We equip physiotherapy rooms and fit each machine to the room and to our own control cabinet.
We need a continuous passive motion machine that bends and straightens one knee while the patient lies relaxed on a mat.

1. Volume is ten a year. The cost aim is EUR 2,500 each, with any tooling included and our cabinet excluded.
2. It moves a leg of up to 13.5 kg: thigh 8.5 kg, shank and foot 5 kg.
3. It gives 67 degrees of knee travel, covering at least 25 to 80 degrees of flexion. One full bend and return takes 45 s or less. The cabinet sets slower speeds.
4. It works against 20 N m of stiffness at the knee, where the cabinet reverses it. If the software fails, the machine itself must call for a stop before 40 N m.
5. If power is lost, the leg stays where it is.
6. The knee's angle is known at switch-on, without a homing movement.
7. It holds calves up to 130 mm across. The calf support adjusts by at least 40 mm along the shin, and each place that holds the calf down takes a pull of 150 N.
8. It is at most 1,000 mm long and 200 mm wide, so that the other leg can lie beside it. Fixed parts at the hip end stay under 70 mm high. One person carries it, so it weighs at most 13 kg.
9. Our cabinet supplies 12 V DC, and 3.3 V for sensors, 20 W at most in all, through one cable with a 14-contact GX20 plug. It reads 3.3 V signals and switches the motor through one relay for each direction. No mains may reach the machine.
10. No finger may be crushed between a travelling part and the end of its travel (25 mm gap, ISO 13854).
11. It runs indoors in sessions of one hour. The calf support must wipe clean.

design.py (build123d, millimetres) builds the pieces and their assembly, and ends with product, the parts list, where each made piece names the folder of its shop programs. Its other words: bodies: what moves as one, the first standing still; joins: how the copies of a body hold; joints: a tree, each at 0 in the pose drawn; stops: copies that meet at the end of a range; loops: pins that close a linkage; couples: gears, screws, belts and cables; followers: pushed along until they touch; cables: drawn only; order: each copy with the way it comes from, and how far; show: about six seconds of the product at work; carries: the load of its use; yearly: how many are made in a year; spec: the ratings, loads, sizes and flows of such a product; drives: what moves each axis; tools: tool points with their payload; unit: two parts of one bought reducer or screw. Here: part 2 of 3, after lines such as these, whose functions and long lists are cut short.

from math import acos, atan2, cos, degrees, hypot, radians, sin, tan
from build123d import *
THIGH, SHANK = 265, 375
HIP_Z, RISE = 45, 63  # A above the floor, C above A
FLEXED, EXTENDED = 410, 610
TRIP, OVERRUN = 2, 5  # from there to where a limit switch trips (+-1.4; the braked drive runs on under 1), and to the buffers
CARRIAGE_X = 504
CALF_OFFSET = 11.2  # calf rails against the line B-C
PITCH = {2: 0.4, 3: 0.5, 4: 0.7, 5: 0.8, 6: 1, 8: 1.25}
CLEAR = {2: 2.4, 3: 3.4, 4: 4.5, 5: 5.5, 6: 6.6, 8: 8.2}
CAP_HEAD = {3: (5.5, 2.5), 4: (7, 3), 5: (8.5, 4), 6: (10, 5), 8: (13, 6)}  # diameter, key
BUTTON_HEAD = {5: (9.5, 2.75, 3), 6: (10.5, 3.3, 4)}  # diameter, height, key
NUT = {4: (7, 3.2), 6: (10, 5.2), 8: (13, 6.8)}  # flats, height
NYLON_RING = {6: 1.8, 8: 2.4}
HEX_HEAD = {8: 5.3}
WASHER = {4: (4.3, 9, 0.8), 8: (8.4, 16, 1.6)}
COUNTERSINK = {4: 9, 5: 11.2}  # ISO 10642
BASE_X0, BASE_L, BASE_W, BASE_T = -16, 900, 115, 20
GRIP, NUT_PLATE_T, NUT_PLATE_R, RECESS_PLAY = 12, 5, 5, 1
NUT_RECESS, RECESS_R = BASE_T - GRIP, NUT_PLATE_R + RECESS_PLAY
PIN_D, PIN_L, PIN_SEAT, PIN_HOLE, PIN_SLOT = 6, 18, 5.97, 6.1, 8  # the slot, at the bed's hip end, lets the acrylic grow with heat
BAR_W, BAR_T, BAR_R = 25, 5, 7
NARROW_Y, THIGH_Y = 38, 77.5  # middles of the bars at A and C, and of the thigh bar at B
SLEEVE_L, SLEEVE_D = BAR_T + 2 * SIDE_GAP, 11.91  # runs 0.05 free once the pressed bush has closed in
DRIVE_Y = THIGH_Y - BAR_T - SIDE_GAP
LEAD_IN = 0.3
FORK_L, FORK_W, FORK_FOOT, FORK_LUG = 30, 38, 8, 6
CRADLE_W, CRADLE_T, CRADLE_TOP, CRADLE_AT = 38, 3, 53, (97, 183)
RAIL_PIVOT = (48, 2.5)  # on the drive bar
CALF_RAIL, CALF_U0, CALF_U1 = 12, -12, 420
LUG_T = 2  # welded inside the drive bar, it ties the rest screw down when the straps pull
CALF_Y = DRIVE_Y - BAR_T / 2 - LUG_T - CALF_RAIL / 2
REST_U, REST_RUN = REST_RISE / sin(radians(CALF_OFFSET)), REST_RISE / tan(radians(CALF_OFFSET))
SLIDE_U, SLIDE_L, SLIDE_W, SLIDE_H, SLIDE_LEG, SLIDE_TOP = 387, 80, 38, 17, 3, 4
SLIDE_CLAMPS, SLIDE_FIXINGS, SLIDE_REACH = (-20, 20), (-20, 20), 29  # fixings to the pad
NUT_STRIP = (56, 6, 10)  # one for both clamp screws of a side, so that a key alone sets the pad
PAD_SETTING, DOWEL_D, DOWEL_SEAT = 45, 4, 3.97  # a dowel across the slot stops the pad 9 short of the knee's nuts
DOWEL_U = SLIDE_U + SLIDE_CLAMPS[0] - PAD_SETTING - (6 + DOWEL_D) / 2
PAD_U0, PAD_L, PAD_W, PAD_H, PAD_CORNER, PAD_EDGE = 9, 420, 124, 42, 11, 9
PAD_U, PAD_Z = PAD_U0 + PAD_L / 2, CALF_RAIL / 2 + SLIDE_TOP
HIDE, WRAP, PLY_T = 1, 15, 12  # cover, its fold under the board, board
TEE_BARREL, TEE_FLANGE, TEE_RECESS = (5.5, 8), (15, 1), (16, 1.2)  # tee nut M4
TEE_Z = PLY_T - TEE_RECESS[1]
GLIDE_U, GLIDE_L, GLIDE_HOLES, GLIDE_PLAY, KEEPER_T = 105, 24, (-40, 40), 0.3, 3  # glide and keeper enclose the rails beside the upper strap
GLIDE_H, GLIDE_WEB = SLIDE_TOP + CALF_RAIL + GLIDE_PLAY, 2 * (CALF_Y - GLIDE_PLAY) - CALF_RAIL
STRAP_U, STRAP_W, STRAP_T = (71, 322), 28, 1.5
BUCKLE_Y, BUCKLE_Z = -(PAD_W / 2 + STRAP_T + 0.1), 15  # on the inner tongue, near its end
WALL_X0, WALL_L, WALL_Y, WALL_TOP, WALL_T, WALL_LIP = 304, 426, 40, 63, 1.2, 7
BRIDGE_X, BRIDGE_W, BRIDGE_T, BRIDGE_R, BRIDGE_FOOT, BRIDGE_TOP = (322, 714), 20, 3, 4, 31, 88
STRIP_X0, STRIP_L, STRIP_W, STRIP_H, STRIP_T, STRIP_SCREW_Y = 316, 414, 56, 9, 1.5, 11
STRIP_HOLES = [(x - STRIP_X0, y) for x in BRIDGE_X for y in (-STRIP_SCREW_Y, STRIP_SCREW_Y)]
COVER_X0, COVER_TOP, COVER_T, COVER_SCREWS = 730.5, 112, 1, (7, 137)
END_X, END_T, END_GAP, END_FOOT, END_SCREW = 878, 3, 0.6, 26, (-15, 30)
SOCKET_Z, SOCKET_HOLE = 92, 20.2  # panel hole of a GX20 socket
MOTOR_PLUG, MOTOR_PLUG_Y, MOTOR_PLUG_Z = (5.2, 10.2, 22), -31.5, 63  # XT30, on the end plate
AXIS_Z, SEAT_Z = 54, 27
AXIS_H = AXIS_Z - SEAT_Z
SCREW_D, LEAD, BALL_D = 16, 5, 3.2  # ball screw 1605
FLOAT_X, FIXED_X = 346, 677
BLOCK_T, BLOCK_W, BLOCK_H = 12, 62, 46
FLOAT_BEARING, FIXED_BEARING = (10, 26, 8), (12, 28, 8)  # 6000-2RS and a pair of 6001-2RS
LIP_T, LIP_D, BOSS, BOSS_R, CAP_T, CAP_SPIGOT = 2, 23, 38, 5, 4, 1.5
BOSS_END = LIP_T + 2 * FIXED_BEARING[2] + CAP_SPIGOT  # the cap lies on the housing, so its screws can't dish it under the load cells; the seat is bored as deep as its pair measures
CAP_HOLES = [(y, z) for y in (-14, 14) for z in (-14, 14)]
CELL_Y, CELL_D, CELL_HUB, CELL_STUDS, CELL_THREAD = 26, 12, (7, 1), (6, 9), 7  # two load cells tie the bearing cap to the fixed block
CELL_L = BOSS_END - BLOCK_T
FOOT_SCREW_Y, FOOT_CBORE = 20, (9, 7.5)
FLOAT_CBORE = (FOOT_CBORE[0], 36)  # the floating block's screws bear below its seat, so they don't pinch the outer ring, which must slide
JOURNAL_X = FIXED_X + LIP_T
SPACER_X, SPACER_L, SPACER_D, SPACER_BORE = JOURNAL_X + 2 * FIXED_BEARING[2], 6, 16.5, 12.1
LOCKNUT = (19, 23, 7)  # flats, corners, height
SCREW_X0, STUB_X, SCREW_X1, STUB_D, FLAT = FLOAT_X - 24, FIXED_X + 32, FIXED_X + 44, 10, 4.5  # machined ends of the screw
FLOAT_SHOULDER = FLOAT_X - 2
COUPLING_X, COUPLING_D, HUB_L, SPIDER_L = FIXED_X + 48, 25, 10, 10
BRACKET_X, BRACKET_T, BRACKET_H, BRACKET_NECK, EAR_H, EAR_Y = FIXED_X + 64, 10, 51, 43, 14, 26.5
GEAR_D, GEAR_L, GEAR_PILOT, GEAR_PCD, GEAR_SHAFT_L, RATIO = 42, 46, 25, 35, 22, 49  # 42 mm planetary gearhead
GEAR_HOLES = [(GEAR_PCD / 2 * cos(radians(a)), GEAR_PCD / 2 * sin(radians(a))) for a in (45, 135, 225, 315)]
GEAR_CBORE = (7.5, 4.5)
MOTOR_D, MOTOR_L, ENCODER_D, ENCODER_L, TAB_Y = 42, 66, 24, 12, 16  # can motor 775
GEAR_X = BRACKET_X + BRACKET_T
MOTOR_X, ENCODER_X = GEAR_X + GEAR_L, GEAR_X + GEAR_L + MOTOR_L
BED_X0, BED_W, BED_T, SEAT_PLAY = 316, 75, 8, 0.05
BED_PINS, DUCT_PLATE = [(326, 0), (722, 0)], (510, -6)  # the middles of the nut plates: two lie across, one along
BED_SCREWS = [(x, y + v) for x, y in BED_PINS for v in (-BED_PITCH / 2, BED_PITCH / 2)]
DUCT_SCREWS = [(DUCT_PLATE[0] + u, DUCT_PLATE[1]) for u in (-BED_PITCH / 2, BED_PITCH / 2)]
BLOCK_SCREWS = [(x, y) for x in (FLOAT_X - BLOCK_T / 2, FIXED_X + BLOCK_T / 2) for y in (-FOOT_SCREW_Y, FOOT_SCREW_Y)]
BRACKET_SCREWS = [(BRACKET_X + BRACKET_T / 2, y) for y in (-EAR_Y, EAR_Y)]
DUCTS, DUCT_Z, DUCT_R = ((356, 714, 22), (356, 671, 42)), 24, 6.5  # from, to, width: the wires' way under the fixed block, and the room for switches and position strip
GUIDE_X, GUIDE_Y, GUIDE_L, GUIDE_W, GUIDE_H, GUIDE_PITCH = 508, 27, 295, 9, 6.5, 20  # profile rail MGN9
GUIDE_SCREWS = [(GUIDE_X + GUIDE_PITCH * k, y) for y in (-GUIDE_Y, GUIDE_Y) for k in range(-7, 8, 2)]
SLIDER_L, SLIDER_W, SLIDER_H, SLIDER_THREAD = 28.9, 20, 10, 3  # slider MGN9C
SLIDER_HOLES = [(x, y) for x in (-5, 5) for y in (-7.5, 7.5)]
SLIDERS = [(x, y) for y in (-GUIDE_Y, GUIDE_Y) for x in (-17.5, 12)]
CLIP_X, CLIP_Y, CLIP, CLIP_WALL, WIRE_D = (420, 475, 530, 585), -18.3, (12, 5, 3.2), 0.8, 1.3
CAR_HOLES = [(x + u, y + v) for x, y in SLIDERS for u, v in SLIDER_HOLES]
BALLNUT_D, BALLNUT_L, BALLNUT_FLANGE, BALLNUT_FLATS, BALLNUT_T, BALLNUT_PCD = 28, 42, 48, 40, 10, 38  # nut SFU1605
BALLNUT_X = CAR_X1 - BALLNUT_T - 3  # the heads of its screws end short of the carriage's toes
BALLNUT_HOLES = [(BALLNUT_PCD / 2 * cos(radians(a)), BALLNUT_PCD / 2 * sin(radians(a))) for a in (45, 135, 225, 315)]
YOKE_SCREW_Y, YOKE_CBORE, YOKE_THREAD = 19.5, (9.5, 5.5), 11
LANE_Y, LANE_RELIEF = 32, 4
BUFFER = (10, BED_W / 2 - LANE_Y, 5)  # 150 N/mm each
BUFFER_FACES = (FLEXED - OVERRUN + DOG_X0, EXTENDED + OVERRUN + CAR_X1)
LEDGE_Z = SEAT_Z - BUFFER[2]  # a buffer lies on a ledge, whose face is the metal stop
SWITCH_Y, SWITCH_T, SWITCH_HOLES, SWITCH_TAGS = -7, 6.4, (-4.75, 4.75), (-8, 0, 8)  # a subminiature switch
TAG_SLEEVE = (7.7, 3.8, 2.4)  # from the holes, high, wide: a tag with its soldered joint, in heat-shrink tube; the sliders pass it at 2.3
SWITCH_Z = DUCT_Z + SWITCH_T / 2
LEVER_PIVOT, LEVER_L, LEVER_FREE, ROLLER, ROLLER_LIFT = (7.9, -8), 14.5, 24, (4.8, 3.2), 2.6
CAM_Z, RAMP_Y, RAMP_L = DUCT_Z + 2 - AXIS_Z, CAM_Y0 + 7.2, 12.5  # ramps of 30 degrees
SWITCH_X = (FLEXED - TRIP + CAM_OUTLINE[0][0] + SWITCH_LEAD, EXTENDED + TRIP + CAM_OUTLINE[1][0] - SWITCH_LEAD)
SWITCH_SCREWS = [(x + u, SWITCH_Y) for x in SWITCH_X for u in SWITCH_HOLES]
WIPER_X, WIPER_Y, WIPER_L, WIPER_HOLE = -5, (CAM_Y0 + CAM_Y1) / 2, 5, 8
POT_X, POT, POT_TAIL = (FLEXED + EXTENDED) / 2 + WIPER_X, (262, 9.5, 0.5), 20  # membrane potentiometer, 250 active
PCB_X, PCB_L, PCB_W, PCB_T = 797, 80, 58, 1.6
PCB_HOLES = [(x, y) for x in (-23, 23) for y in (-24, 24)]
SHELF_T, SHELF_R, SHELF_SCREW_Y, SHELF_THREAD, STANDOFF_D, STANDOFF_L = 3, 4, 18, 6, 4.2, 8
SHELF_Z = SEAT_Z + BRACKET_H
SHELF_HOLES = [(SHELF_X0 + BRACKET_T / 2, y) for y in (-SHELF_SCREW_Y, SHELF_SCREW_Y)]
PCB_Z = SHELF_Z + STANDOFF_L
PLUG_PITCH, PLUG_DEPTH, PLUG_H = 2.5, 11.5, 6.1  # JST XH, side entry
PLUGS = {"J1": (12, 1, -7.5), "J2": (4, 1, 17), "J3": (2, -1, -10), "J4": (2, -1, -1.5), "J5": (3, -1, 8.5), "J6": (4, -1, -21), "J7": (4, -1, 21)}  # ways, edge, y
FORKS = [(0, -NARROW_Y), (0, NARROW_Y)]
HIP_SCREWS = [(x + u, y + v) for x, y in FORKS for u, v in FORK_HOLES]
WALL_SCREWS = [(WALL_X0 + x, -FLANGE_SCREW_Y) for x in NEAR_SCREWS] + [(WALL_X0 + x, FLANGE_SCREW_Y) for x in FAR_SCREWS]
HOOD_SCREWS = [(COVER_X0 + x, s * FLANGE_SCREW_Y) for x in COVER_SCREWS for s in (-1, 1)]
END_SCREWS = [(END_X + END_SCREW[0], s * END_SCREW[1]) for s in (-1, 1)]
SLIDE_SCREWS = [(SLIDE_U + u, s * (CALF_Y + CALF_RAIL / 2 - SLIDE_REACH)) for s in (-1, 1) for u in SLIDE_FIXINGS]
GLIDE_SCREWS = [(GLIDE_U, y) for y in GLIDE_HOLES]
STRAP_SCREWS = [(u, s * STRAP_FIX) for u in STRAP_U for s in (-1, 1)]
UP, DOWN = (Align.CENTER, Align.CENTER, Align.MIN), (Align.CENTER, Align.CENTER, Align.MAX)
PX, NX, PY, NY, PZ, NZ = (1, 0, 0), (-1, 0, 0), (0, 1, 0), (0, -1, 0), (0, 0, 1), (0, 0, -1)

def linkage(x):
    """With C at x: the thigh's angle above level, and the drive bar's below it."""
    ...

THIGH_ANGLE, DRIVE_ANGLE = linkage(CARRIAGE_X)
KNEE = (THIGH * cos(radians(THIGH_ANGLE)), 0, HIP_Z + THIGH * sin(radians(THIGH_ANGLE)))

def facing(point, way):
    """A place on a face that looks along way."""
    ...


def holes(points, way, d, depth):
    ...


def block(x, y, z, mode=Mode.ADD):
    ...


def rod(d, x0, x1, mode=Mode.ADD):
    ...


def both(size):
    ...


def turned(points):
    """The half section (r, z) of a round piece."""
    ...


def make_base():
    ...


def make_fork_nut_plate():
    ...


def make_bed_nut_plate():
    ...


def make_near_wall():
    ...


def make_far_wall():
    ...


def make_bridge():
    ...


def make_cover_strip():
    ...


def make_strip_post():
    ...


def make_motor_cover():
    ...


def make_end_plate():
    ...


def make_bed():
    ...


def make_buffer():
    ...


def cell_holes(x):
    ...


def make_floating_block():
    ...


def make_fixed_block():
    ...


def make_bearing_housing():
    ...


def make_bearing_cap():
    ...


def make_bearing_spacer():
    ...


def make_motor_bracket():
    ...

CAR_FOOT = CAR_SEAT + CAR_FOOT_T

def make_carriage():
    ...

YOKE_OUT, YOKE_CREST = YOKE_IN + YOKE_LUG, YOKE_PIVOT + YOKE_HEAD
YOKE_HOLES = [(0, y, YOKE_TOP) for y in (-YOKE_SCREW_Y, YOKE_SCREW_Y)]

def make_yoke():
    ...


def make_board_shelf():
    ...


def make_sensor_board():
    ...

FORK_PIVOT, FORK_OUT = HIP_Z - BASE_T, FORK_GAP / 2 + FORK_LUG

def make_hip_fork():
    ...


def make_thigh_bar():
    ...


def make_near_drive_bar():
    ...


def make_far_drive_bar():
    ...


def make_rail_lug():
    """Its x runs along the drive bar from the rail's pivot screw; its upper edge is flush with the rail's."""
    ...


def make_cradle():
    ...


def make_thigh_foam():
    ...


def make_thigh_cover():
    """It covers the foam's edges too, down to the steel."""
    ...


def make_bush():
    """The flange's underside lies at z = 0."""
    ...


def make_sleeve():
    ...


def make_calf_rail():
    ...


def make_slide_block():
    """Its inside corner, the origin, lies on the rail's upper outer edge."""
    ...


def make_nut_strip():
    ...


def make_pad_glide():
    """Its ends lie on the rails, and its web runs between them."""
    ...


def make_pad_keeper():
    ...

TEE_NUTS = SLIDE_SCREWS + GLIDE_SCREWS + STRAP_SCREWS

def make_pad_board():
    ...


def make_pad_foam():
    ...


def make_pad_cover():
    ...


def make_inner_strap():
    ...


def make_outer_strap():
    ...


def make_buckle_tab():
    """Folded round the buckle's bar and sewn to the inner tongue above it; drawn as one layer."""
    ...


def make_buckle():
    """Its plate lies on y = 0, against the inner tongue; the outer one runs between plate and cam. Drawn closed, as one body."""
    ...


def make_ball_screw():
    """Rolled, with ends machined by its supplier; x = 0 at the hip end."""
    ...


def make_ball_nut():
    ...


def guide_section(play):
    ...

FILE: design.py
def make_guide_rail():
    with BuildPart() as rail:
        extrude(guide_section(0), GUIDE_L / 2, dir=PX, both=True)
        places = [(GUIDE_PITCH * k, 0, GUIDE_H) for k in range(-7, 8)]
        holes(places, PZ, 3.5, GUIDE_H)
        holes(places, PZ, 6, 3.5)
    return rail.part


def make_slider():
    with BuildPart() as slider:
        block(both(SLIDER_L), both(SLIDER_W - 0.6), (2, SLIDER_H - 0.3))
        block(both(18.9), both(SLIDER_W), (2, SLIDER_H))
        extrude(guide_section(0.03), SLIDER_L, dir=PX, both=True, mode=Mode.SUBTRACT)
        holes([(x, y, SLIDER_H) for x, y in SLIDER_HOLES], PZ, 3, SLIDER_THREAD)
    return slider.part


def make_bearing_ring(bore, outside, width, inner):
    with BuildPart() as ring:
        Cylinder((bore + 5.1) / 2 if inner else outside / 2, width, align=UP)
        Hole(bore / 2 if inner else (bore + 5.2) / 2)
    return ring.part


def jaws(start, x0, x1, mode=Mode.ADD):
    with BuildSketch(Plane.YZ.offset(x0)) as claws:
        with PolarLocations(0, 2, start):
            Polygon((0, 0), (COUPLING_D, -COUPLING_D * tan(radians(25))), (COUPLING_D, COUPLING_D * tan(radians(25))), align=None)
        Circle(COUPLING_D / 2, mode=Mode.INTERSECT)
        Circle(STUB_D / 2 + 1.5, mode=Mode.SUBTRACT)
    extrude(claws.sketch, x1 - x0, dir=PX, mode=mode)


def make_coupling_hub(start):
    """Jaws toward +x, from the coupling's middle; the set screw comes from above."""
    with BuildPart() as hub:
        rod(COUPLING_D, -HUB_L - SPIDER_L / 2, -SPIDER_L / 2)
        jaws(start, -SPIDER_L / 2, SPIDER_L / 2 - 0.5)
        rod(STUB_D + 0.02, -HUB_L - SPIDER_L, 0, Mode.SUBTRACT)
        holes([(-(HUB_L + SPIDER_L) / 2, 0, COUPLING_D / 2)], PZ, 4, COUPLING_D / 2)
    return hub.part


def make_coupling_spider():
    """It has end play between the hubs, so no thrust gets past the load cells."""
    with BuildPart() as spider:
        rod(COUPLING_D, *both(SPIDER_L - 1))
        for start in (0, 90):
            jaws(start, *both(SPIDER_L), Mode.SUBTRACT)
        rod(STUB_D + 0.6, *both(SPIDER_L), Mode.SUBTRACT)
    return spider.part


def make_gearhead():
    with BuildPart() as case:
        rod(GEAR_D, 0, GEAR_L)
        rod(GEAR_PILOT - 0.04, -2, 0)
        rod(STUB_D + 0.05, -2, 12, Mode.SUBTRACT)
        rod(GEAR_D - 8, 12, GEAR_L - 4, Mode.SUBTRACT)
        rod(12, GEAR_L - 4, GEAR_L, Mode.SUBTRACT)
        holes([(0, y, z) for y, z in GEAR_HOLES], NX, 4, 9)
    return case.part


def make_gearhead_shaft():
    with BuildPart() as shaft:
        rod(STUB_D, -GEAR_SHAFT_L, 12.1)
        rod(GEAR_D - 9, 12.1, GEAR_L - 4.1)
        rod(9, GEAR_L - 12, GEAR_L, Mode.SUBTRACT)
        block((-GEAR_SHAFT_L, -6), both(STUB_D), (FLAT, STUB_D), Mode.SUBTRACT)
    return shaft.part


def make_motor_can():
    with BuildPart() as can:
        rod(MOTOR_D, 0, MOTOR_L)
        rod(MOTOR_D + 2.5, 10, 46)  # flux ring
        rod(31, 4, MOTOR_L - 4, Mode.SUBTRACT)
        rod(5.05, 0, MOTOR_L, Mode.SUBTRACT)
        for side in (-1, 1):
            block((51, 57), (side * 14, side * MOTOR_D), both(14), Mode.SUBTRACT)  # vents
            block((MOTOR_L, MOTOR_L + 8), (side * (TAB_Y - 0.3), side * (TAB_Y + 0.3)), both(4.8))  # blade terminals
    return can.part


def make_motor_rotor():
    with BuildPart() as rotor:
        rod(5, -11, MOTOR_L + 8)
        rod(8, -11, -2)  # sun pinion
        rod(9, 4.1, MOTOR_L - 4.1)
        rod(30, 11, 45)
        rod(14, 49, 59)  # commutator
        rod(16, MOTOR_L + 4, MOTOR_L + 8)  # encoder magnet
    return rotor.part


def make_encoder():
    with BuildPart() as cap:
        rod(ENCODER_D, 0, ENCODER_L)
        rod(ENCODER_D - 5, 2, ENCODER_L - 2, Mode.SUBTRACT)
        rod(7, 0, 2, Mode.SUBTRACT)
    return cap.part


def make_switch_body():
    """Its two holes lie at x = 0; the lever is on the +x side. Its leads are soldered on and all three tags sleeved before it is fitted."""
    with BuildPart() as body:
        block((-2.9, 7.3), both(SWITCH_T), both(19.8))
        block((7.3, 9.8), both(SWITCH_T), (-9.9, -6.5))
        block((6.8, 9.8), both(3.7), (-9.4, -6.5), Mode.SUBTRACT)
        holes([(LEVER_PIVOT[0], SWITCH_T / 2, LEVER_PIVOT[1])], PY, 1.25, SWITCH_T)
        holes([(0, SWITCH_T / 2, z) for z in SWITCH_HOLES], PY, CLEAR[2], SWITCH_T)
        for z in SWITCH_TAGS:
            block((-TAG_SLEEVE[0], -2.9), both(TAG_SLEEVE[1]), (z - TAG_SLEEVE[2] / 2, z + TAG_SLEEVE[2] / 2))
    return body.part


def make_switch_lever():
    with BuildPart() as lever:
        Cylinder(0.6, SWITCH_T, rotation=(90, 0, 0))
        Cylinder(1, 3.6, rotation=(90, 0, 0))
        block(both(0.4), both(3.6), (0, LEVER_L + 1))
        block((0, ROLLER_LIFT + 1), both(3.6), (LEVER_L - 1, LEVER_L + 1))
        with Locations((ROLLER_LIFT, 0, LEVER_L)):
            Cylinder(ROLLER[0] / 2, ROLLER[1], rotation=(90, 0, 0))
    return lever.part


def make_position_strip():
    with BuildPart() as pot:
        Box(*POT, align=UP)
        block((POT[0] / 2, POT[0] / 2 + POT_TAIL), both(7.6), (0, POT[2]))
        block((POT[0] / 2 + POT_TAIL - 6, POT[0] / 2 + POT_TAIL), both(7.6), (0, 2.6))  # solder tags under their sleeve
    return pot.part


def make_wiper():
    """Its collar bears on z = 0; the sprung ball is drawn pressed in by 0.4, as it runs on the strip."""
    tip, ball = AXIS_Z + CAM_Z - DUCT_Z - POT[2], 1.5
    with BuildPart() as plunger:
        Cylinder(DOWEL_D / 2, WIPER_L, align=DOWN)
        chamfer(plunger.edges().sort_by(Axis.Z)[0], LEAD_IN)
        Cylinder(2.3, 0.8, align=UP)
        with Locations((0, 0, tip - ball)):
            Sphere(ball)
    return plunger.part


def make_load_cell():
    """Its case bears on z = 0; at the other end only the hub of its diaphragm bears."""
    with BuildPart() as cell:
        Cylinder(CELL_D / 2, CELL_L - CELL_HUB[1], align=UP)
        chamfer(cell.edges().filter_by(GeomType.CIRCLE), 1)
        Cylinder(CELL_HUB[0] / 2, CELL_L, align=UP)
        with Locations((0, 0, -CELL_STUDS[0])):
            Cylinder(4 / 2, CELL_L + sum(CELL_STUDS), align=UP)
    return cell.part


def make_socket():
    """Its flange lies on z = 0; the key in its mouth takes the plug one way only."""
    with BuildPart() as socket:
        revolve(turned([(0, -11), (8, -11), (8, -8), (10, -8), (10, 0), (11.5, 0), (11.5, 1.5), (9.5, 1.5), (9.5, 7.5), (8, 7.5), (8, 0), (0, 0)]), Axis.Z)
        block(both(2), (7, 8.2), (0, 7))
        for radius, pins in ((5.3, 10), (1.9, 4)):
            with PolarLocations(radius, pins, 30):
                Cylinder(0.75, 6, align=UP)
                Cylinder(0.9, 14, align=DOWN)
    return socket.part


def make_plug(ways):
    """A side-entry header with its plug, as one body without pins; the mouth looks along +x from the board's edge"""
    width = PLUG_PITCH * ways + 2.4
    with BuildPart() as plug:
        block((-PLUG_DEPTH, 0), both(width), (0, PLUG_H))
        block((0, 2.5), both(width - 1.6), (0.9, PLUG_H - 0.9))
    return plug.part


def make_motor_plug():
    with BuildPart() as plug:
        Box(*MOTOR_PLUG)
        chamfer(plug.edges().filter_by(Axis.Z).group_by(Axis.Y)[-1], 1.5)
    return plug.part


# ---------------------------------------------------------------- Standard parts
def hexagon(flats, z0, z1, mode=Mode.ADD):
    with BuildSketch(Plane.XY.offset(z0)) as section:
        RegularPolygon(flats / 2, 6, major_radius=False)
    extrude(section.sketch, z1 - z0, dir=PZ, mode=mode)


def shank(d, length):
    return [(0, -length), (d * 0.39, -length), (d / 2, d * 0.11 - length)]


def make_cap_screw(d, length):
    head, key = CAP_HEAD[d]
    with BuildPart() as screw:
        revolve(turned([*shank(d, length), (d / 2, 0), (head / 2, 0), (head / 2, 0.9 * d), (head / 2 - 0.1 * d, d), (0, d)]), Axis.Z)
        hexagon(key, 0.45 * d, d, Mode.SUBTRACT)
    return screw.part


def domed(d, length, head, rim, crown, height):
    with BuildSketch(Plane.XZ) as half:
        with BuildLine():
            Polyline((crown / 2, height), (0, height), *shank(d, length), (d / 2, 0), (head / 2, 0), (head / 2, rim))
            RadiusArc((head / 2, rim), (crown / 2, height), -head / 2)
        make_face()
    return half.sketch


def make_button_screw(d, length):
    head, height, key = BUTTON_HEAD[d]
    with BuildPart() as screw:
        revolve(domed(d, length, head, 0.15 * height, 1.25 * key, height), Axis.Z)
        hexagon(key, 0.4 * height, height, Mode.SUBTRACT)
    return screw.part


def make_pan_screw(d, length, head=5.6, height=2.4):
    with BuildPart() as screw:
        revolve(domed(d, length, head, 0.45 * height, 0.55 * head, height), Axis.Z)
        for x, y in ((d, 0.7), (0.7, d)):
            block(both(x), both(y), (0.4 * height, height), Mode.SUBTRACT)
    return screw.part


def make_sunk_screw(d, length):
    head = COUNTERSINK[d] / 2
    with BuildPart() as screw:
        revolve(turned([*shank(d, length), (d / 2, d / 2 - head), (head, 0), (0, 0)]), Axis.Z)
        hexagon(0.6 * d, -0.4 * d, 0, Mode.SUBTRACT)
    return screw.part


def make_hex_bolt(d, length):
    with BuildPart() as bolt:
        revolve(turned([*shank(d, length), (d / 2, 0), (0, 0)]), Axis.Z)
        hexagon(NUT[d][0], 0, HEX_HEAD[d])
    return bolt.part


def make_set_screw(d, length):
    with BuildPart() as screw:
        revolve(turned([*shank(d, length), (d / 2, 0), (0, 0)]), Axis.Z)
        hexagon(d / 2, -2.3, 0, Mode.SUBTRACT)
    return screw.part


def make_nut(d, flats=None, height=None):
    flats, height = (flats, height) if flats else NUT[d]
    with BuildPart() as nut:
        hexagon(flats, 0, height)
        revolve(turned([(d / 2, 0), (flats / 2, 0), (0.6 * flats, 0.06 * flats), (0.6 * flats, height - 0.06 * flats), (flats / 2, height), (d / 2, height)]), Axis.Z, mode=Mode.INTERSECT)
    return nut.part


def make_nylon_nut(d):
    flats, height = NUT[d]
    top = height + NYLON_RING[d]
    with BuildPart() as nut:
        add(make_nut(d))
        revolve(turned([(d / 2, height), (0.47 * flats, height), (0.47 * flats, top - 0.8), (0.4 * flats, top), (d / 2, top)]), Axis.Z)
    return nut.part


def make_locknut():
    flats, corners, height = LOCKNUT
    with BuildPart() as nut:
        Box(flats, flats, height, align=UP)
        Cylinder(corners / 2, height, align=UP, mode=Mode.INTERSECT)
        Hole(FIXED_BEARING[0] / 2)
    return nut.part


def make_dowel(d, length):
    with BuildPart() as pin:
        Cylinder(d / 2, length, align=UP)
        chamfer(pin.edges().filter_by(GeomType.CIRCLE), 0.1 * d)
    return pin.part


def make_wire_clip():
    length, width, height = CLIP
    with BuildPart() as clip:
        Box(length, width, height, align=UP)
        block(both(length), both(width - 2 * CLIP_WALL), (CLIP_WALL, height - CLIP_WALL), Mode.SUBTRACT)
        block(both(length), both(WIRE_D - 0.2), (CLIP_WALL, height), Mode.SUBTRACT)
    return clip.part


def make_ring(bore, outside, height):
    with BuildPart() as ring:
        Cylinder(outside / 2, height, align=UP)
        Hole(bore / 2)
    return ring.part


def make_tee_nut():
    with BuildPart() as nut:
        Cylinder(TEE_FLANGE[0] / 2, TEE_FLANGE[1], align=UP)
        Cylinder(TEE_BARREL[0] / 2, TEE_BARREL[1], align=DOWN)
        Hole(4 / 2)
    return nut.part


def make_e_clip():
    with BuildPart() as clip:
        add(make_ring(8, 16, 1))
        block((0, 8), both(6.8), (0, 1), Mode.SUBTRACT)
    return clip.part


if __name__ == "__main__":
    SIDES = ((-1, NY, PY), (1, PY, NY))  # sign, outward, inward
    on_thigh = Pos(0, 0, HIP_Z) * Rot(0, -THIGH_ANGLE, 0)
    on_shank = Pos(*KNEE) * Rot(0, DRIVE_ANGLE, 0)
    on_calf = on_shank * Pos(RAIL_PIVOT[0], 0, RAIL_PIVOT[1]) * Rot(0, -CALF_OFFSET, 0)
    on_pad = on_calf * Pos(0, 0, PAD_Z)
    on_carriage = Pos(CARRIAGE_X, 0, AXIS_Z)
    on_board = Pos(PCB_X, 0, PCB_Z + PCB_T)
    switches = [facing((x, SWITCH_Y, SWITCH_Z), way) for x, way in zip(SWITCH_X, (NX, PX))]
    lever = Pos(LEVER_PIVOT[0], 0, LEVER_PIVOT[1]) * Rot(0, LEVER_FREE, 0)
    plugs = {name: on_board * Pos(edge * PCB_L / 2, y, 0) * Rot(0, 0, 90 - 90 * edge) for name, (_, edge, y) in PLUGS.items()}
    rail_in, rail_out, shim = CALF_Y - CALF_RAIL / 2, CALF_Y + CALF_RAIL / 2, WASHER[8][2]

    def axial(x, y=0, z=0, way=PX):
        return facing((x, y, AXIS_Z + z), way)

    def pair(frame, x, y, z=0, inward=False):
        """The same place on the near and on the far side, looking outward or inward."""
        return [frame * facing((x, s * y, z), back if inward else out) for s, out, back in SIDES]

    def placed(shape, places):
        return [place * shape for place in places]

    def standing(shape, places, z, frame=Pos(), way=PZ):
        return [frame * facing((x, y, z), way) * shape for x, y in places]

    at_hip, at_c = Pos(0, 0, HIP_Z), Pos(CARRIAGE_X, 0, HIP_Z + RISE)
    assembly = Compound(children=[
        Pos() * make_base(),  # Base-1
        Pos(WALL_X0, 0, BASE_T) * make_near_wall(),  # Near wall-1
        Pos(WALL_X0, 0, BASE_T) * make_far_wall(),  # Far wall-1
        *placed(make_bridge(), [Pos(x, 0, BRIDGE_TOP) for x in BRIDGE_X]),  # Bridge
        *standing(make_pan_screw(3, 12), WALL_SCREWS, BASE_T + WALL_T),  # Wall screw
        *standing(make_strip_post(), STRIP_HOLES, BRIDGE_TOP, Pos(STRIP_X0, 0, 0)),  # Strip post
        Pos(STRIP_X0, 0, BRIDGE_TOP) * make_cover_strip(),  # Cover strip-1
        *standing(make_pan_screw(3, 12), STRIP_HOLES, BRIDGE_TOP + STRIP_H, Pos(STRIP_X0, 0, 0)),  # Strip screw
        Pos(COVER_X0, 0, BASE_T) * make_motor_cover(),  # Motor cover-1
        *standing(make_pan_screw(3, 12), HOOD_SCREWS, BASE_T + COVER_T),  # Cover screw
        Pos(END_X, 0, BASE_T) * make_end_plate(),  # End plate-1
        *standing(make_pan_screw(3, 12), END_SCREWS, BASE_T + END_T),  # End plate screw
        facing((END_X + END_T, 0, SOCKET_Z), PX) * make_socket(),  # Socket-1
        facing((END_X, 0, SOCKET_Z), NX) * make_nut(20, 23, 3),  # Socket nut-1
        Pos(END_X - MOTOR_PLUG[0] / 2, MOTOR_PLUG_Y, MOTOR_PLUG_Z) * make_motor_plug(),  # Motor plug-1

        Pos(BED_X0, 0, BASE_T) * make_bed(),  # Bed-1
        *standing(make_dowel(PIN_D, PIN_L), BED_PINS, BASE_T + BED_T, way=NZ),  # Bed dowel
        *standing(make_sunk_screw(5, 25), BED_SCREWS, BASE_T + BED_T),  # Bed screw
        *standing(make_sunk_screw(5, 20), DUCT_SCREWS, DUCT_Z),  # Duct screw
        *placed(make_bed_nut_plate(), [Pos(*at, NUT_RECESS - NUT_PLATE_T) * Rot(0, 0, turn) for at, turn in zip([*BED_PINS, DUCT_PLATE], (0, 0, 90))]),  # Bed nut plate
        *standing(make_guide_rail(), [(GUIDE_X, -GUIDE_Y), (GUIDE_X, GUIDE_Y)], SEAT_Z),  # Guide rail
        *standing(make_cap_screw(3, 8), GUIDE_SCREWS, SEAT_Z + GUIDE_H - 3.5),  # Guide screw
        Pos(FLOAT_X, 0, AXIS_Z) * make_floating_block(),  # Floating block-1
        Pos(FIXED_X, 0, AXIS_Z) * make_fixed_block(),  # Fixed block-1
        Pos(BRACKET_X, 0, AXIS_Z) * make_motor_bracket(),  # Motor bracket-1
        *standing(make_cap_screw(5, 16), BLOCK_SCREWS[:2], SEAT_Z + BLOCK_H - FLOAT_CBORE[1]),  # Floating block screw
        *standing(make_cap_screw(5, 45), BLOCK_SCREWS[2:], SEAT_Z + BLOCK_H - FOOT_CBORE[1]),  # Block screw
        *standing(make_cap_screw(5, 20), BRACKET_SCREWS, SEAT_Z + EAR_H),  # Bracket screw
        Pos(FIXED_X, 0, AXIS_Z) * make_bearing_housing(),  # Bearing housing-1
        Pos(FIXED_X + BOSS_END, 0, AXIS_Z) * make_bearing_cap(),  # Bearing cap-1
        *placed(make_cap_screw(3, 10), [axial(FIXED_X + BOSS_END + CAP_T, y, z) for y, z in CAP_HOLES]),  # Cap screw
        *placed(make_load_cell(), [axial(*point) for point in cell_holes(FIXED_X + BLOCK_T)]),  # Load cell
        *placed(make_nut(4), [axial(*point) for point in cell_holes(FIXED_X + BLOCK_T + CELL_L + CAP_T)]),  # Cell nut
        *standing(make_buffer(), [(x + u, s * (LANE_Y + BUFFER[1] / 2)) for x, u in zip(BUFFER_FACES, both(BUFFER[0])) for s in (-1, 1)], LEDGE_Z),  # Buffer
        *placed(make_switch_body(), switches),  # Limit switch
        *placed(make_switch_lever(), [place * lever for place in switches]),  # Switch lever
        *standing(make_pan_screw(2, 10, 4, 1.6), SWITCH_SCREWS, DUCT_Z + SWITCH_T),  # Switch screw
        Pos(POT_X, WIPER_Y, DUCT_Z) * make_position_strip(),  # Position strip-1
        *standing(make_wire_clip(), [(x, CLIP_Y) for x in CLIP_X], DUCT_Z),  # Wire clip

        Pos(SCREW_X0, 0, AXIS_Z) * make_ball_screw(),  # Ball screw-1
        axial(FLOAT_SHOULDER, way=NX) * make_bearing_ring(*FLOAT_BEARING, True),  # Floating inner ring-1
        axial(FLOAT_SHOULDER, way=NX) * make_bearing_ring(*FLOAT_BEARING, False),  # Floating outer ring-1
        axial(FLOAT_SHOULDER - FLOAT_BEARING[2], way=NX) * make_e_clip(),  # Screw clip-1
        *placed(make_bearing_ring(*FIXED_BEARING, True), [axial(JOURNAL_X + k * FIXED_BEARING[2]) for k in range(2)]),  # Fixed inner ring
        *placed(make_bearing_ring(*FIXED_BEARING, False), [axial(JOURNAL_X + k * FIXED_BEARING[2]) for k in range(2)]),  # Fixed outer ring
        axial(SPACER_X) * make_bearing_spacer(),  # Bearing spacer-1
        axial(SPACER_X + SPACER_L) * make_locknut(),  # Locknut-1
        Pos(COUPLING_X, 0, AXIS_Z) * make_coupling_hub(0),  # Screw hub-1
        Pos(COUPLING_X, 0, AXIS_Z) * make_coupling_spider(),  # Coupling spider-1
        Pos(COUPLING_X, 0, AXIS_Z) * Rot(0, 0, 180) * make_coupling_hub(90),  # Motor hub-1
        *placed(make_set_screw(4, 8), [Pos(COUPLING_X + x, 0, AXIS_Z + FLAT + 8) for x in both(HUB_L + SPIDER_L)]),  # Set screw
        Pos(GEAR_X, 0, AXIS_Z) * make_gearhead(),  # Gearhead-1
        Pos(GEAR_X, 0, AXIS_Z) * make_gearhead_shaft(),  # Gearhead shaft-1
        Pos(MOTOR_X, 0, AXIS_Z) * make_motor_can(),  # Motor can-1
        Pos(MOTOR_X, 0, AXIS_Z) * make_motor_rotor(),  # Motor rotor-1
        Pos(ENCODER_X, 0, AXIS_Z) * make_encoder(),  # Encoder-1
        *placed(make_cap_screw(4, 12), [axial(BRACKET_X + GEAR_CBORE[1], y, z, NX) for y, z in GEAR_HOLES]),  # Gearhead screw

        Pos(PCB_X, 0, SHELF_Z) * make_board_shelf(),  # Board shelf-1
        *standing(make_cap_screw(3, 8), SHELF_HOLES, SHELF_Z + SHELF_T, Pos(PCB_X, 0, 0)),  # Shelf screw
        *standing(make_ring(3, STANDOFF_D, STANDOFF_L), PCB_HOLES, SHELF_Z, Pos(PCB_X, 0, 0)),  # Standoff
        Pos(PCB_X, 0, PCB_Z) * make_sensor_board(),  # Sensor board-1
        *standing(make_pan_screw(3, 6), PCB_HOLES, 0, on_board),  # Board screw
        plugs["J1"] * make_plug(12),  # Signal plug-1
        plugs["J2"] * make_plug(4),  # Encoder plug-1
        *placed(make_plug(2), [plugs["J3"], plugs["J4"]]),  # Switch plug
        plugs["J5"] * make_plug(3),  # Position plug-1
        *placed(make_plug(4), [plugs["J6"], plugs["J7"]]),  # Cell plug

        on_carriage * make_carriage(),  # Carriage-1
        *standing(make_slider(), SLIDERS, -AXIS_H, on_carriage),  # Slider
        *standing(make_cap_screw(3, 8), CAR_HOLES, CAR_FOOT, on_carriage),  # Slider screw
        on_carriage * Pos(BALLNUT_X, 0, 0) * make_ball_nut(),  # Ball nut-1
        *placed(make_button_screw(5, 20), [axial(CARRIAGE_X + BALLNUT_X + BALLNUT_T, y, z) for y, z in BALLNUT_HOLES]),  # Ball nut screw
        on_carriage * facing((WIPER_X, WIPER_Y, CAM_Z), NZ) * make_wiper(),  # Wiper-1
        on_carriage * make_yoke(),  # Yoke-1
        *placed(make_cap_screw(5, 16), [on_carriage * Pos(x, y, z - YOKE_CBORE[1]) for x, y, z in YOKE_HOLES]),  # Yoke screw

        *standing(make_hip_fork(), FORKS, BASE_T),  # Hip fork
        *standing(make_dowel(PIN_D, PIN_L), FORKS, BASE_T + FORK_FOOT, way=NZ),  # Fork dowel
        *standing(make_cap_screw(4, 25), HIP_SCREWS, BASE_T + FORK_FOOT),  # Fork screw
        *standing(make_fork_nut_plate(), FORKS, NUT_RECESS - NUT_PLATE_T),  # Fork nut plate
        *placed(make_thigh_bar(), [on_thigh * Pos(0, s * NARROW_Y, 0) * Rot(90 - 90 * s, 0, 0) for s in (-1, 1)]),  # Thigh bar
        *placed(make_cradle(), [on_thigh * Pos(u, 0, 0) for u in CRADLE_AT]),  # Cradle
        *placed(make_thigh_foam(), [on_thigh * Pos(u, 0, 0) for u in CRADLE_AT]),  # Thigh foam
        *placed(make_thigh_cover(), [on_thigh * Pos(u, 0, 0) for u in CRADLE_AT]),  # Thigh cover
        on_shank * Pos(0, -DRIVE_Y, 0) * make_near_drive_bar(),  # Near drive bar-1
        on_shank * Pos(0, DRIVE_Y, 0) * make_far_drive_bar(),  # Far drive bar-1
        *placed(make_rail_lug(), [on_shank * facing((RAIL_PIVOT[0], s * (rail_out + LUG_T / 2) + LUG_T / 2, RAIL_PIVOT[1]), NY) for s in (-1, 1)]),  # Rail lug
        # Bushes and sleeves: 1 and 2 at the hip, 3 and 4 at the knee, 5 and 6 at the carriage
        *placed(make_bush(), pair(at_hip, 0, NARROW_Y + BAR_T / 2) + pair(on_shank, 0, DRIVE_Y + BAR_T / 2) + pair(at_c, 0, NARROW_Y + BAR_T / 2)),  # Bush
        *placed(make_sleeve(), pair(at_hip, 0, NARROW_Y) + pair(on_shank, 0, DRIVE_Y) + pair(at_c, 0, NARROW_Y)),  # Sleeve
        *placed(make_cap_screw(8, 35), pair(at_hip, 0, NARROW_Y + FORK_OUT + shim)),  # Hip bolt
        *placed(make_ring(*WASHER[8]), pair(at_hip, 0, NARROW_Y + FORK_OUT) + pair(at_hip, 0, NARROW_Y - FORK_OUT, inward=True)),  # Hip washer
        *placed(make_nylon_nut(8), pair(at_hip, 0, NARROW_Y - FORK_OUT - shim, inward=True)),  # Hip nut
        *placed(make_hex_bolt(8, 25), pair(on_thigh, THIGH, THIGH_Y + BAR_T / 2 + shim)),  # Knee bolt
        *placed(make_ring(*WASHER[8]), pair(on_thigh, THIGH, THIGH_Y + BAR_T / 2) + pair(on_thigh, THIGH, DRIVE_Y - SLEEVE_L / 2, inward=True)),  # Knee washer
        *placed(make_nylon_nut(8), pair(on_thigh, THIGH, DRIVE_Y - SLEEVE_L / 2 - shim, inward=True)),  # Knee nut
        *placed(make_cap_screw(8, 25), pair(at_c, 0, YOKE_OUT)),  # Carriage bolt
        *placed(make_ring(*WASHER[8]), pair(at_c, 0, NARROW_Y - SLEEVE_L / 2, inward=True)),  # Carriage washer
        *placed(make_nylon_nut(8), pair(at_c, 0, NARROW_Y - SLEEVE_L / 2 - shim, inward=True)),  # Carriage nut

        *standing(make_calf_rail(), [(0, -CALF_Y), (0, CALF_Y)], 0, on_calf),  # Calf rail
        *placed(make_button_screw(6, 30), pair(on_calf, 0, DRIVE_Y + BAR_T / 2)),  # Calf pivot screw
        *placed(make_nylon_nut(6), pair(on_calf, 0, rail_in, inward=True)),  # Calf pivot nut
        *standing(make_dowel(DOWEL_D, CALF_RAIL), [(DOWEL_U, -CALF_Y), (DOWEL_U, CALF_Y)], -CALF_RAIL / 2, on_calf),  # Rail dowel
        *placed(make_cap_screw(6, 12), pair(on_calf, REST_U, DRIVE_Y - BAR_T / 2)),  # Rest screw
        *placed(make_slide_block(), [on_calf * Pos(SLIDE_U, s * rail_out, CALF_RAIL / 2) * Rot(0, 0, 90 - 90 * s) for s in (-1, 1)]),  # Slide block

        *placed(make_button_screw(6, 25), [place for u in SLIDE_CLAMPS for place in pair(on_calf, SLIDE_U + u, rail_out + SLIDE_LEG)]),  # Slide screw
        *standing(make_nut_strip(), [(SLIDE_U, s * (rail_in - NUT_STRIP[1] / 2)) for s in (-1, 1)], 0, on_calf),  # Nut strip
        on_pad * Pos(PAD_U, 0, 0) * make_pad_board(),  # Pad board-1
        *standing(make_tee_nut(), TEE_NUTS, TEE_Z, on_pad),  # Tee nut
        on_pad * Pos(PAD_U, 0, PLY_T) * make_pad_foam(),  # Pad foam-1
        on_pad * Pos(PAD_U, 0, 0) * make_pad_cover(),  # Pad cover-1
        on_pad * Pos(GLIDE_U, 0, -GLIDE_H) * make_pad_glide(),  # Pad glide-1
        on_pad * Pos(GLIDE_U, 0, -GLIDE_H - KEEPER_T) * make_pad_keeper(),  # Pad keeper-1
        *standing(make_pan_screw(4, 30, 8, 3.1), GLIDE_SCREWS, -GLIDE_H - KEEPER_T, on_pad, NZ),  # Keeper screw
        *standing(make_sunk_screw(4, 12), SLIDE_SCREWS, -SLIDE_TOP, on_pad, NZ),  # Pad screw
        *standing(make_inner_strap(), [(u, 0) for u in STRAP_U], 0, on_pad),  # Inner strap
        *standing(make_outer_strap(), [(u, 0) for u in STRAP_U], 0, on_pad),  # Outer strap
        *standing(make_buckle(), [(u, BUCKLE_Y) for u in STRAP_U], BUCKLE_Z, on_pad),  # Buckle
        *standing(make_buckle_tab(), [(u, BUCKLE_Y) for u in STRAP_U], BUCKLE_Z, on_pad),  # Buckle tab
        *standing(make_ring(*WASHER[4]), STRAP_SCREWS, -STRAP_T, on_pad, NZ),  # Strap washer
        *standing(make_pan_screw(4, 12, 8, 3.1), STRAP_SCREWS, -STRAP_T - WASHER[4][2], on_pad, NZ),  # Strap screw
    ])


# ---------------------------------------------------------------- Product
def each(name, *numbers):
    """Copies of a piece: the first so many, or those from one number to another."""
    first, last = numbers if len(numbers) == 2 else (1, numbers[0])
    return [f"{name}-{k}" for k in range(first, last + 1)]


def made(name, material, finish, **more):
    return {name: {"folder": name.lower().replace(" ", "_"), "material": material, "finish": finish, **more}}


def bought(what, *names, **more):
    return {name: {"bought": what, **more} for name in names}


def thread(male, d, start, end, pitch=None):
    return {"male": male, "d": d, "pitch": pitch or PITCH[d], "from": list(start), "to": list(end)}


def put(copies, way=None, travel=40, **more):
    return {"put": [copies] if isinstance(copies, str) else copies, **({"from": list(way), "travel": travel} if way else {}), **more}


def turned_by(angle, way):
    """A direction of a link that lies so many degrees above level."""
    c, s = cos(radians(angle)), sin(radians(angle))
    return way[0] * c - way[2] * s, way[1], way[0] * s + way[2] * c


def sides(name, first=1, inward=False, travel=35):
    """A near and a far copy, each put in from its own side."""
    return [put(f"{name}-{first}", PY if inward else NY, travel), put(f"{name}-{first + 1}", NY if inward else PY, travel)]


def lead(d, finish, *points):
    return {"d": d, "finish": finish, "through": [["frame", list(point), list(way)] for point, way in points]}


def plug_mouth(name, pin=0):
    _, edge, y = PLUGS[name]
    return (PCB_X + edge * (PCB_L / 2 + 2.5), y + pin * PLUG_PITCH / 2, PCB_Z + PCB_T + PLUG_H / 2), (-edge, 0, 0)


def switch_wire(k, s, colour):
    """From the common or the normally closed tag of the flexion (0) or extension (1) switch, along the duct and under the fixed block to its plug.
    The flexion switch's pair passes under the other, which stays 2 below the sliders."""
    x, lane, z = SWITCH_X[k] + s * SWITCH_TAGS[-1], CLIP_Y - 0.3 + s * 0.7, DUCT_Z + 0.8 + 1.5 * k
    tag = ((x, SWITCH_Y - TAG_SLEEVE[0] + 0.2, SWITCH_Z - 0.9), (0.5, -1, 0))
    clips = [] if k else [((u, CLIP_Y + s * 0.7, DUCT_Z + CLIP[2] / 2), PX) for u in CLIP_X]
    beside = [((u, lane, z), PX) for u in (SWITCH_X[1] - 14, SWITCH_X[1] + 24)[k:]]
    y = 3.6 * k + s * 0.9
    return lead(WIRE_D, colour, tag, ((x + 8, lane, z), PX), *clips, *beside, *[((FIXED_X + u, y - 8.5, DUCT_Z + 1.5), PX) for u in (-12, 15)],
                ((FIXED_X + 29, y - 9, 31), (1, -0.3, 1)), ((FIXED_X + 45, y - 29, 52), (0.4, 0, 1)), ((FIXED_X + 58, y - 20, 79), (0.6, 0.6, 0.8)), plug_mouth(f"J{3 + k}", s))


STEEL, ALU = "stainless steel 304", "aluminium 6061-T6"
BLACK, BRIGHT = "#1c1c1f anodised", "stainless steel"
GEARMOTOR = "planetary gearbox 49:1 with DC motor 775, 12 V 40 W 6000 rpm, and Hall encoder"
BALL_SCREW, GUIDE = "ball screw SFU1605 with flanged nut, ends machined", "linear guide MGN9 x 295 with two sliders MGN9C"
COUPLING, SWITCH = "jaw coupling 25 x 30, bores 10", "micro switch SS-01GL2 with roller lever, gold contacts, 0.1 A"
SOCKET = "panel socket GX20, 14 pins 3 A, with nut"
BUCKLE = "cam buckle 30 on a tab of PVC-coated webbing"
CALF_ANGLE = CALF_OFFSET - DRIVE_ANGLE
PAD_UP, PAD_DOWN = turned_by(CALF_ANGLE, PZ), turned_by(CALF_ANGLE, NZ)
PAD_MIDDLE = Vector(KNEE) + Vector(turned_by(-DRIVE_ANGLE, (RAIL_PIVOT[0], 0, RAIL_PIVOT[1]))) + Vector(turned_by(CALF_ANGLE, (PAD_U, 0, PAD_Z + PAD_H)))
BUFFERS = (FLEXED - OVERRUN, EXTENDED + OVERRUN)
HIP_RANGE = [linkage(x)[0] - THIGH_ANGLE for x in BUFFERS[::-1]]
KNEE_RANGE = [sum(linkage(x)) - THIGH_ANGLE - DRIVE_ANGLE for x in BUFFERS[::-1]]
STROKE = [x - CARRIAGE_X for x in BUFFERS]
LEVER_Y, LEVER_RANGE = SWITCH_Y + LEVER_PIVOT[0], [0, LEVER_FREE + 1.3]
PARKED = {slider: [GUIDE_X - 2 * GUIDE_PITCH * (x < 0) - CARRIAGE_X - x, 0, 0] for slider, (x, _) in zip(each("Slider", 4), SLIDERS)}  # between the rails' screws
SWITCH_WIRES = ((-1, "black rubber"), (1, "blue rubber"))
MOTOR_WIRES = ((-1, "red rubber"), (1, "black rubber"))
BOARD_PLUGS = ["Signal plug-1", "Encoder plug-1", *each("Switch plug", 2), "Position plug-1", *each("Cell plug", 2)]
SOCKET_BACK = END_X + END_T - 14
LEG_KG, THRUST = 13.5, 650  # thigh 8.5, shank and foot 5; newtons at the current limit
STRAP_PULL = 150  # newtons at a strap, more than at the thrust guard's trip
STRAP_AT = [list(PAD_MIDDLE + Vector(turned_by(CALF_ANGLE, (u - PAD_U, 0, -PAD_H)))) for u in STRAP_U]

product = {
    "name": "Knee exercise machine (continuous passive motion)",
    "yearly": 10,
    "pieces": {
        **made("Base", "acrylic", "clear"), **made("Fork nut plate", STEEL, BRIGHT), **made("Bed nut plate", STEEL, BRIGHT),
        **made("Buffer", "rubber", "black rubber"),  # polyurethane of 95 Shore A
        **made("Near wall", STEEL, BRIGHT), **made("Far wall", STEEL, BRIGHT), **made("Bridge", STEEL, BRIGHT),
        **made("Cover strip", STEEL, "polished stainless steel"), **made("Motor cover", STEEL, "polished stainless steel"),
        **made("Strip post", ALU, "aluminium"), **made("End plate", "mild steel S235", "black paint"),
        **made("Bed", ALU, BLACK), **made("Floating block", ALU, BLACK), **made("Fixed block", ALU, BLACK),
        **made("Bearing housing", ALU, BLACK), **made("Bearing cap", ALU, "#1d2f8f anodised"), **made("Bearing spacer", "stainless steel 303", BRIGHT),
        **made("Motor bracket", ALU, BLACK), **made("Carriage", ALU, BLACK), **made("Yoke", ALU, "aluminium"),
        **made("Board shelf", "aluminium 5052-H32", "aluminium"), **made("Sensor board", "FR4", "green"),
        **made("Hip fork", ALU, "aluminium"), **made("Thigh bar", STEEL, BRIGHT), **made("Cradle", STEEL, BRIGHT),
        **made("Near drive bar", STEEL, BRIGHT), **made("Far drive bar", STEEL, BRIGHT), **made("Rail lug", STEEL, BRIGHT),
        **made("Bush", "phosphor bronze", "bronze"), **made("Sleeve", "stainless steel 303", BRIGHT),
        **made("Calf rail", STEEL, BRIGHT), **made("Slide block", ALU, "aluminium"), **made("Pad glide", "acetal (POM)", "black plastic"),
        **made("Nut strip", STEEL, BRIGHT), **made("Pad keeper", STEEL, BRIGHT),
        **made("Pad board", "plywood", "plywood"), **made("Pad foam", "foam", "#e8dfa8 foam"),  # the board is varnished where the cover leaves it bare
        **made("Pad cover", "PVC", "#b3a78c plastic", set=True),  # imitation leather on a knitted back
        **made("Thigh foam", "foam", "#e8dfa8 foam"), **made("Thigh cover", "PVC", "#b3a78c plastic", set=True),
        **made("Inner strap", "leather", "#15161a plastic"), **made("Outer strap", "leather", "#15161a plastic"),  # polyester webbing with a smooth PVC coat

        **bought(GEARMOTOR, "Gearhead", finish="steel", material="steel", grams=260, threads=[thread(False, 4, (0, y, z), (9, y, z)) for y, z in GEAR_HOLES]),
        **bought(GEARMOTOR, "Gearhead shaft", finish="steel", material="steel", grams=170),
        **bought(GEARMOTOR, "Motor can", finish="zinc steel", material="steel", grams=220),
        **bought(GEARMOTOR, "Motor rotor", finish="copper", material="steel", grams=140),
        **bought(GEARMOTOR, "Encoder", finish="black plastic", material="ABS", grams=8),
        **bought(BALL_SCREW, "Ball screw", finish="blackened steel", material="steel", grams=510,
                 threads=[thread(True, 12, (SPACER_X + 3 - SCREW_X0, 0, 0), (STUB_X - SCREW_X0, 0, 0), 1)]),
        **bought(BALL_SCREW, "Ball nut", finish="blackened steel", material="steel", grams=190),
        **bought(GUIDE, "Guide rail", finish="steel", material="steel", grams=110),
        **bought(GUIDE, "Slider", finish="steel", material="steel", grams=16, threads=[thread(False, 3, (x, y, SLIDER_H), (x, y, SLIDER_H - SLIDER_THREAD)) for x, y in SLIDER_HOLES]),
        **bought(COUPLING, "Screw hub", "Motor hub", finish="aluminium", material="aluminium", grams=14,
                 threads=[thread(False, 4, (-(HUB_L + SPIDER_L) / 2, 0, COUPLING_D / 2), (-(HUB_L + SPIDER_L) / 2, 0, STUB_D / 2))]),
        **bought(COUPLING, "Coupling spider", finish="red plastic", material="TPU", grams=2),
        **bought(SWITCH, "Limit switch", finish="black plastic", material="PBT-GF30", grams=2),
        **bought(SWITCH, "Switch lever", finish="steel", material="stainless steel", grams=0.3),
        **bought("in-line load cell 500 N, tension and compression, 350 ohm, 1.5 mV/V within 1%, zero within 0.5%, studs M4", "Load cell", finish=BRIGHT, material="stainless steel", grams=7,
                 threads=[thread(True, 4, (0, 0, 0), (0, 0, -CELL_STUDS[0])), thread(True, 4, (0, 0, CELL_L), (0, 0, CELL_L + CELL_STUDS[1]))]),
        **bought("self-adhesive membrane potentiometer 250 mm, 10 kohm", "Position strip", finish="grey plastic", material="PET", grams=2),
        **bought("press-in spring plunger 4 x 5 with acetal ball, 2 N", "Wiper", finish=BRIGHT, material="stainless steel", grams=0.4),
        **bought(BUCKLE, "Buckle", finish=BRIGHT, material="stainless steel", grams=24),
        **bought(BUCKLE, "Buckle tab", finish="#15161a plastic", material="fabric", grams=0.6),
        **bought(SOCKET, "Socket", finish="chrome", material="zinc", grams=16, threads=[thread(True, 20, (0, 0, 0), (0, 0, -8), 1)]),
        **bought(SOCKET, "Socket nut", finish="chrome", material="brass", grams=3, threads=[thread(False, 20, (0, 0, 0), (0, 0, 3), 1)]),
        **bought("JST XH header and plug, 12 ways", "Signal plug", finish="white plastic", material="PA6", grams=2),
        **bought("JST XH header and plug, 4 ways", "Encoder plug", "Cell plug", finish="white plastic", material="PA6", grams=0.9),
        **bought("JST XH header and plug, 3 ways", "Position plug", finish="white plastic", material="PA6", grams=0.7),
        **bought("keyed plug and socket XT30, 2 ways 15 A, on an adhesive pad", "Motor plug", finish="yellow plastic", material="PA6", grams=2),
        **bought("JST XH header and plug, 2 ways", "Switch plug", finish="white plastic", material="PA6", grams=0.5),
        **bought("bearing locknut RN12, M12 x 1, with its locking screw", "Locknut", finish="blackened steel", material="steel", grams=12,
                 threads=[thread(False, 12, (0, 0, 0), (0, 0, LOCKNUT[2]), 1)]),
        **bought("self-adhesive wire clip 5 x 12", "Wire clip", finish="black plastic", material="PA6", grams=0.2),
        **bought("ISO4032 M4", "Cell nut"), **bought("ISO2338 4x12", "Rail dowel", finish=BRIGHT), **bought("ISO2338 6x18", "Fork dowel", "Bed dowel", finish=BRIGHT),
        **bought("BEARING 6000", "Floating inner ring", "Floating outer ring"), **bought("BEARING 6001", "Fixed inner ring", "Fixed outer ring"),
        **bought("DIN6799 8", "Screw clip"), **bought("ISO4026 M4x8", "Set screw"), **bought("STANDOFF M3x8", "Standoff"),
        **bought("ISO7045 M3x12", "Wall screw", "Strip screw", "Cover screw", "End plate screw"), **bought("ISO7045 M3x6", "Board screw"),
        **bought("ISO10642 M5x25", "Bed screw"), **bought("ISO10642 M5x20", "Duct screw"), **bought("ISO4762 M5x45", "Block screw"), **bought("ISO4762 M5x16", "Floating block screw"), **bought("ISO7380 M5x20", "Ball nut screw"),
        **bought("ISO7045 M2x10", "Switch screw"), **bought("ISO4762 M3x8", "Guide screw", "Slider screw", "Shelf screw"), **bought("ISO4762 M3x10", "Cap screw"),
        **bought("ISO4762 M4x12", "Gearhead screw"), **bought("ISO4762 M5x20", "Bracket screw"), **bought("ISO4762 M5x16", "Yoke screw", finish="blackened steel"),
        **bought("ISO4762 M4x25", "Fork screw", finish="blackened steel"),
        **bought("ISO4762 M8x35", "Hip bolt", finish=BRIGHT), **bought("ISO4017 M8x25", "Knee bolt", finish=BRIGHT), **bought("ISO4762 M8x25", "Carriage bolt", finish=BRIGHT),
        **bought("ISO7089 M8", "Hip washer", "Knee washer", "Carriage washer", finish=BRIGHT),
        **bought("ISO7040 M8", "Hip nut", "Carriage nut", finish="blackened steel"), **bought("ISO7040 M8", "Knee nut", finish=BRIGHT),
        **bought("ISO7380 M6x30", "Calf pivot screw", finish=BRIGHT), **bought("ISO4762 M6x12", "Rest screw", finish=BRIGHT),
        **bought("ISO7380 M6x25", "Slide screw", finish="blackened steel"), **bought("ISO7040 M6", "Calf pivot nut"), **bought("ISO7045 M4x30", "Keeper screw"),
        **bought("ISO10642 M4x12", "Pad screw"), **bought("ISO7045 M4x12", "Strap screw"), **bought("ISO7089 M4", "Strap washer"),
        **bought("pronged tee nut M4 x 8", "Tee nut", finish="zinc steel", material="steel", grams=2, threads=[thread(False, 4, (0, 0, TEE_FLANGE[1]), (0, 0, -TEE_BARREL[1]))]),
    },
    "bodies": {
        "frame": ["Base-1"],
        "rotor": ["Motor rotor-1"],
        "screw": ["Ball screw-1", "Floating inner ring-1", "Screw clip-1", *each("Fixed inner ring", 2), "Bearing spacer-1", "Locknut-1",
                  "Screw hub-1", "Coupling spider-1", "Motor hub-1", *each("Set screw", 2), "Gearhead shaft-1"],
        "carriage": ["Carriage-1", *each("Slider", 4), *each("Slider screw", 16), "Ball nut-1", *each("Ball nut screw", 4), "Yoke-1", *each("Yoke screw", 2),
                     "Wiper-1", *each("Sleeve", 5, 6), *each("Carriage bolt", 2), *each("Carriage washer", 2), *each("Carriage nut", 2)],
        "thigh": [*each("Thigh bar", 2), *each("Cradle", 2), *each("Thigh foam", 2), *each("Thigh cover", 2), *each("Bush", 2), *each("Sleeve", 3, 4), *each("Knee bolt", 2), *each("Knee washer", 4), *each("Knee nut", 2)],
        # The pad can be set nearer the knee in the rails' slots, up to the dowels, and four screws clamp it; it is listed as one with the rails
        "shank": ["Near drive bar-1", "Far drive bar-1", *each("Bush", 3, 6), *each("Calf rail", 2), *each("Calf pivot screw", 2), *each("Calf pivot nut", 2),
                  *each("Rail dowel", 2), *each("Rest screw", 2), *each("Rail lug", 2), *each("Slide block", 2), *each("Slide screw", 4), *each("Nut strip", 2),
                  "Pad board-1", *each("Tee nut", 10), "Pad foam-1", "Pad cover-1", "Pad glide-1", "Pad keeper-1", *each("Keeper screw", 2), *each("Pad screw", 4),
                  *each("Inner strap", 2), *each("Outer strap", 2), *each("Buckle", 2), *each("Buckle tab", 2), *each("Strap washer", 4), *each("Strap screw", 4)],
        "flexion lever": ["Switch lever-1"],
        "extension lever": ["Switch lever-2"],
    },
    # The pivots have nylon-insert nuts. Set screws, rest screws, the load cells' studs and the screws of forks and drive get thread locker, of a grade safe on acrylic, which isn't listed
    "joins": [
        *[[bridge, wall, "weld"] for bridge in each("Bridge", 2) for wall in ("Near wall-1", "Far wall-1")],  # TIG tacks
        *[[cradle, link, "weld"] for cradle in each("Cradle", 2) for link in each("Thigh bar", 2)],  # TIG fillets
        ["Rail lug-1", "Near drive bar-1", "weld"], ["Rail lug-2", "Far drive bar-1", "weld"],  # TIG fillets along the lower edge
        *[[tab, tongue, "sew"] for tab, tongue in zip(each("Buckle tab", 2), each("Inner strap", 2))],
        *[[bush, link, "press"] for bush, link in zip(each("Bush", 6), each("Thigh bar", 2) + 2 * ["Near drive bar-1", "Far drive bar-1"])],
        *[[standoff, "Board shelf-1", "press"] for standoff in each("Standoff", 4)],
        *[[plug, "Sensor board-1", "solder"] for plug in BOARD_PLUGS],
        ["Floating inner ring-1", "Ball screw-1", "press"],  # a k5 journal, drawn at its nominal size
        *[[dowel, rail, "press"] for dowel, rail in zip(each("Rail dowel", 2), each("Calf rail", 2))],
        *[[dowel, piece, "press"] for dowel, piece in zip(each("Fork dowel", 2) + each("Bed dowel", 2), each("Hip fork", 2) + 2 * ["Bed-1"])],
        *[[stuck, "Bed-1", "glue"] for stuck in ("Position strip-1", *each("Wire clip", 4), *each("Buffer", 4))], ["Motor plug-1", "End plate-1", "glue"],
        ["Wiper-1", "Carriage-1", "press"],
        *[[nut, "Pad board-1", "press"] for nut in each("Tee nut", 10)],  # driven in, held by their prongs
        ["Pad foam-1", "Pad board-1", "glue"], ["Pad cover-1", "Pad board-1", "glue"],
        *[[f"{layer}-{k}", f"Cradle-{k}", "glue"] for layer in ("Thigh foam", "Thigh cover") for k in (1, 2)],  # the cover to its foam, too
    ],
    "joints": [
        {"name": "carriage", "type": "slide", "on": "frame", "moves": "carriage", "at": [CARRIAGE_X, GUIDE_Y, SEAT_Z + GUIDE_H], "axis": PX, "range": STROKE},
        {"name": "screw", "type": "hinge", "on": "frame", "moves": "screw", "at": [SPACER_X, 0, AXIS_Z], "axis": PX},
        {"name": "rotor", "type": "hinge", "on": "frame", "moves": "rotor", "at": [MOTOR_X, 0, AXIS_Z], "axis": PX},
        {"name": "hip", "type": "hinge", "on": "frame", "moves": "thigh", "at": [0, 0, HIP_Z], "axis": NY, "range": HIP_RANGE},
        {"name": "knee", "type": "hinge", "on": "thigh", "moves": "shank", "at": KNEE, "axis": PY, "range": KNEE_RANGE},
        {"name": "flexion switch", "type": "hinge", "on": "frame", "moves": "flexion lever", "at": [SWITCH_X[0] - LEVER_PIVOT[1], LEVER_Y, SWITCH_Z], "axis": PZ, "range": LEVER_RANGE},
        {"name": "extension switch", "type": "hinge", "on": "frame", "moves": "extension lever", "at": [SWITCH_X[1] + LEVER_PIVOT[1], LEVER_Y, SWITCH_Z], "axis": NZ, "range": LEVER_RANGE},
    ],
    "loops": [{"between": ["shank", "carriage"], "at": [CARRIAGE_X, 0, HIP_Z + RISE], "axis": PY}],
    "stops": [{"joint": "carriage", "at": STROKE[0], "between": ["Carriage-1", "Buffer-1"]}, {"joint": "carriage", "at": STROKE[1], "between": ["Carriage-1", "Buffer-3"]}],
    "couples": [
        {"follows": "screw", "drive": "carriage", "ratio": -360 / LEAD, "between": ["Ball screw-1", "Ball nut-1"], "unit": True},
        {"follows": "rotor", "drive": "screw", "ratio": RATIO, "between": ["Motor rotor-1", "Gearhead shaft-1"], "unit": True},
    ],
    "followers": [{"joint": "flexion switch", "between": ["Switch lever-1", "Carriage-1"], "toward": -1},
                  {"joint": "extension switch", "between": ["Switch lever-2", "Carriage-1"], "toward": -1}],
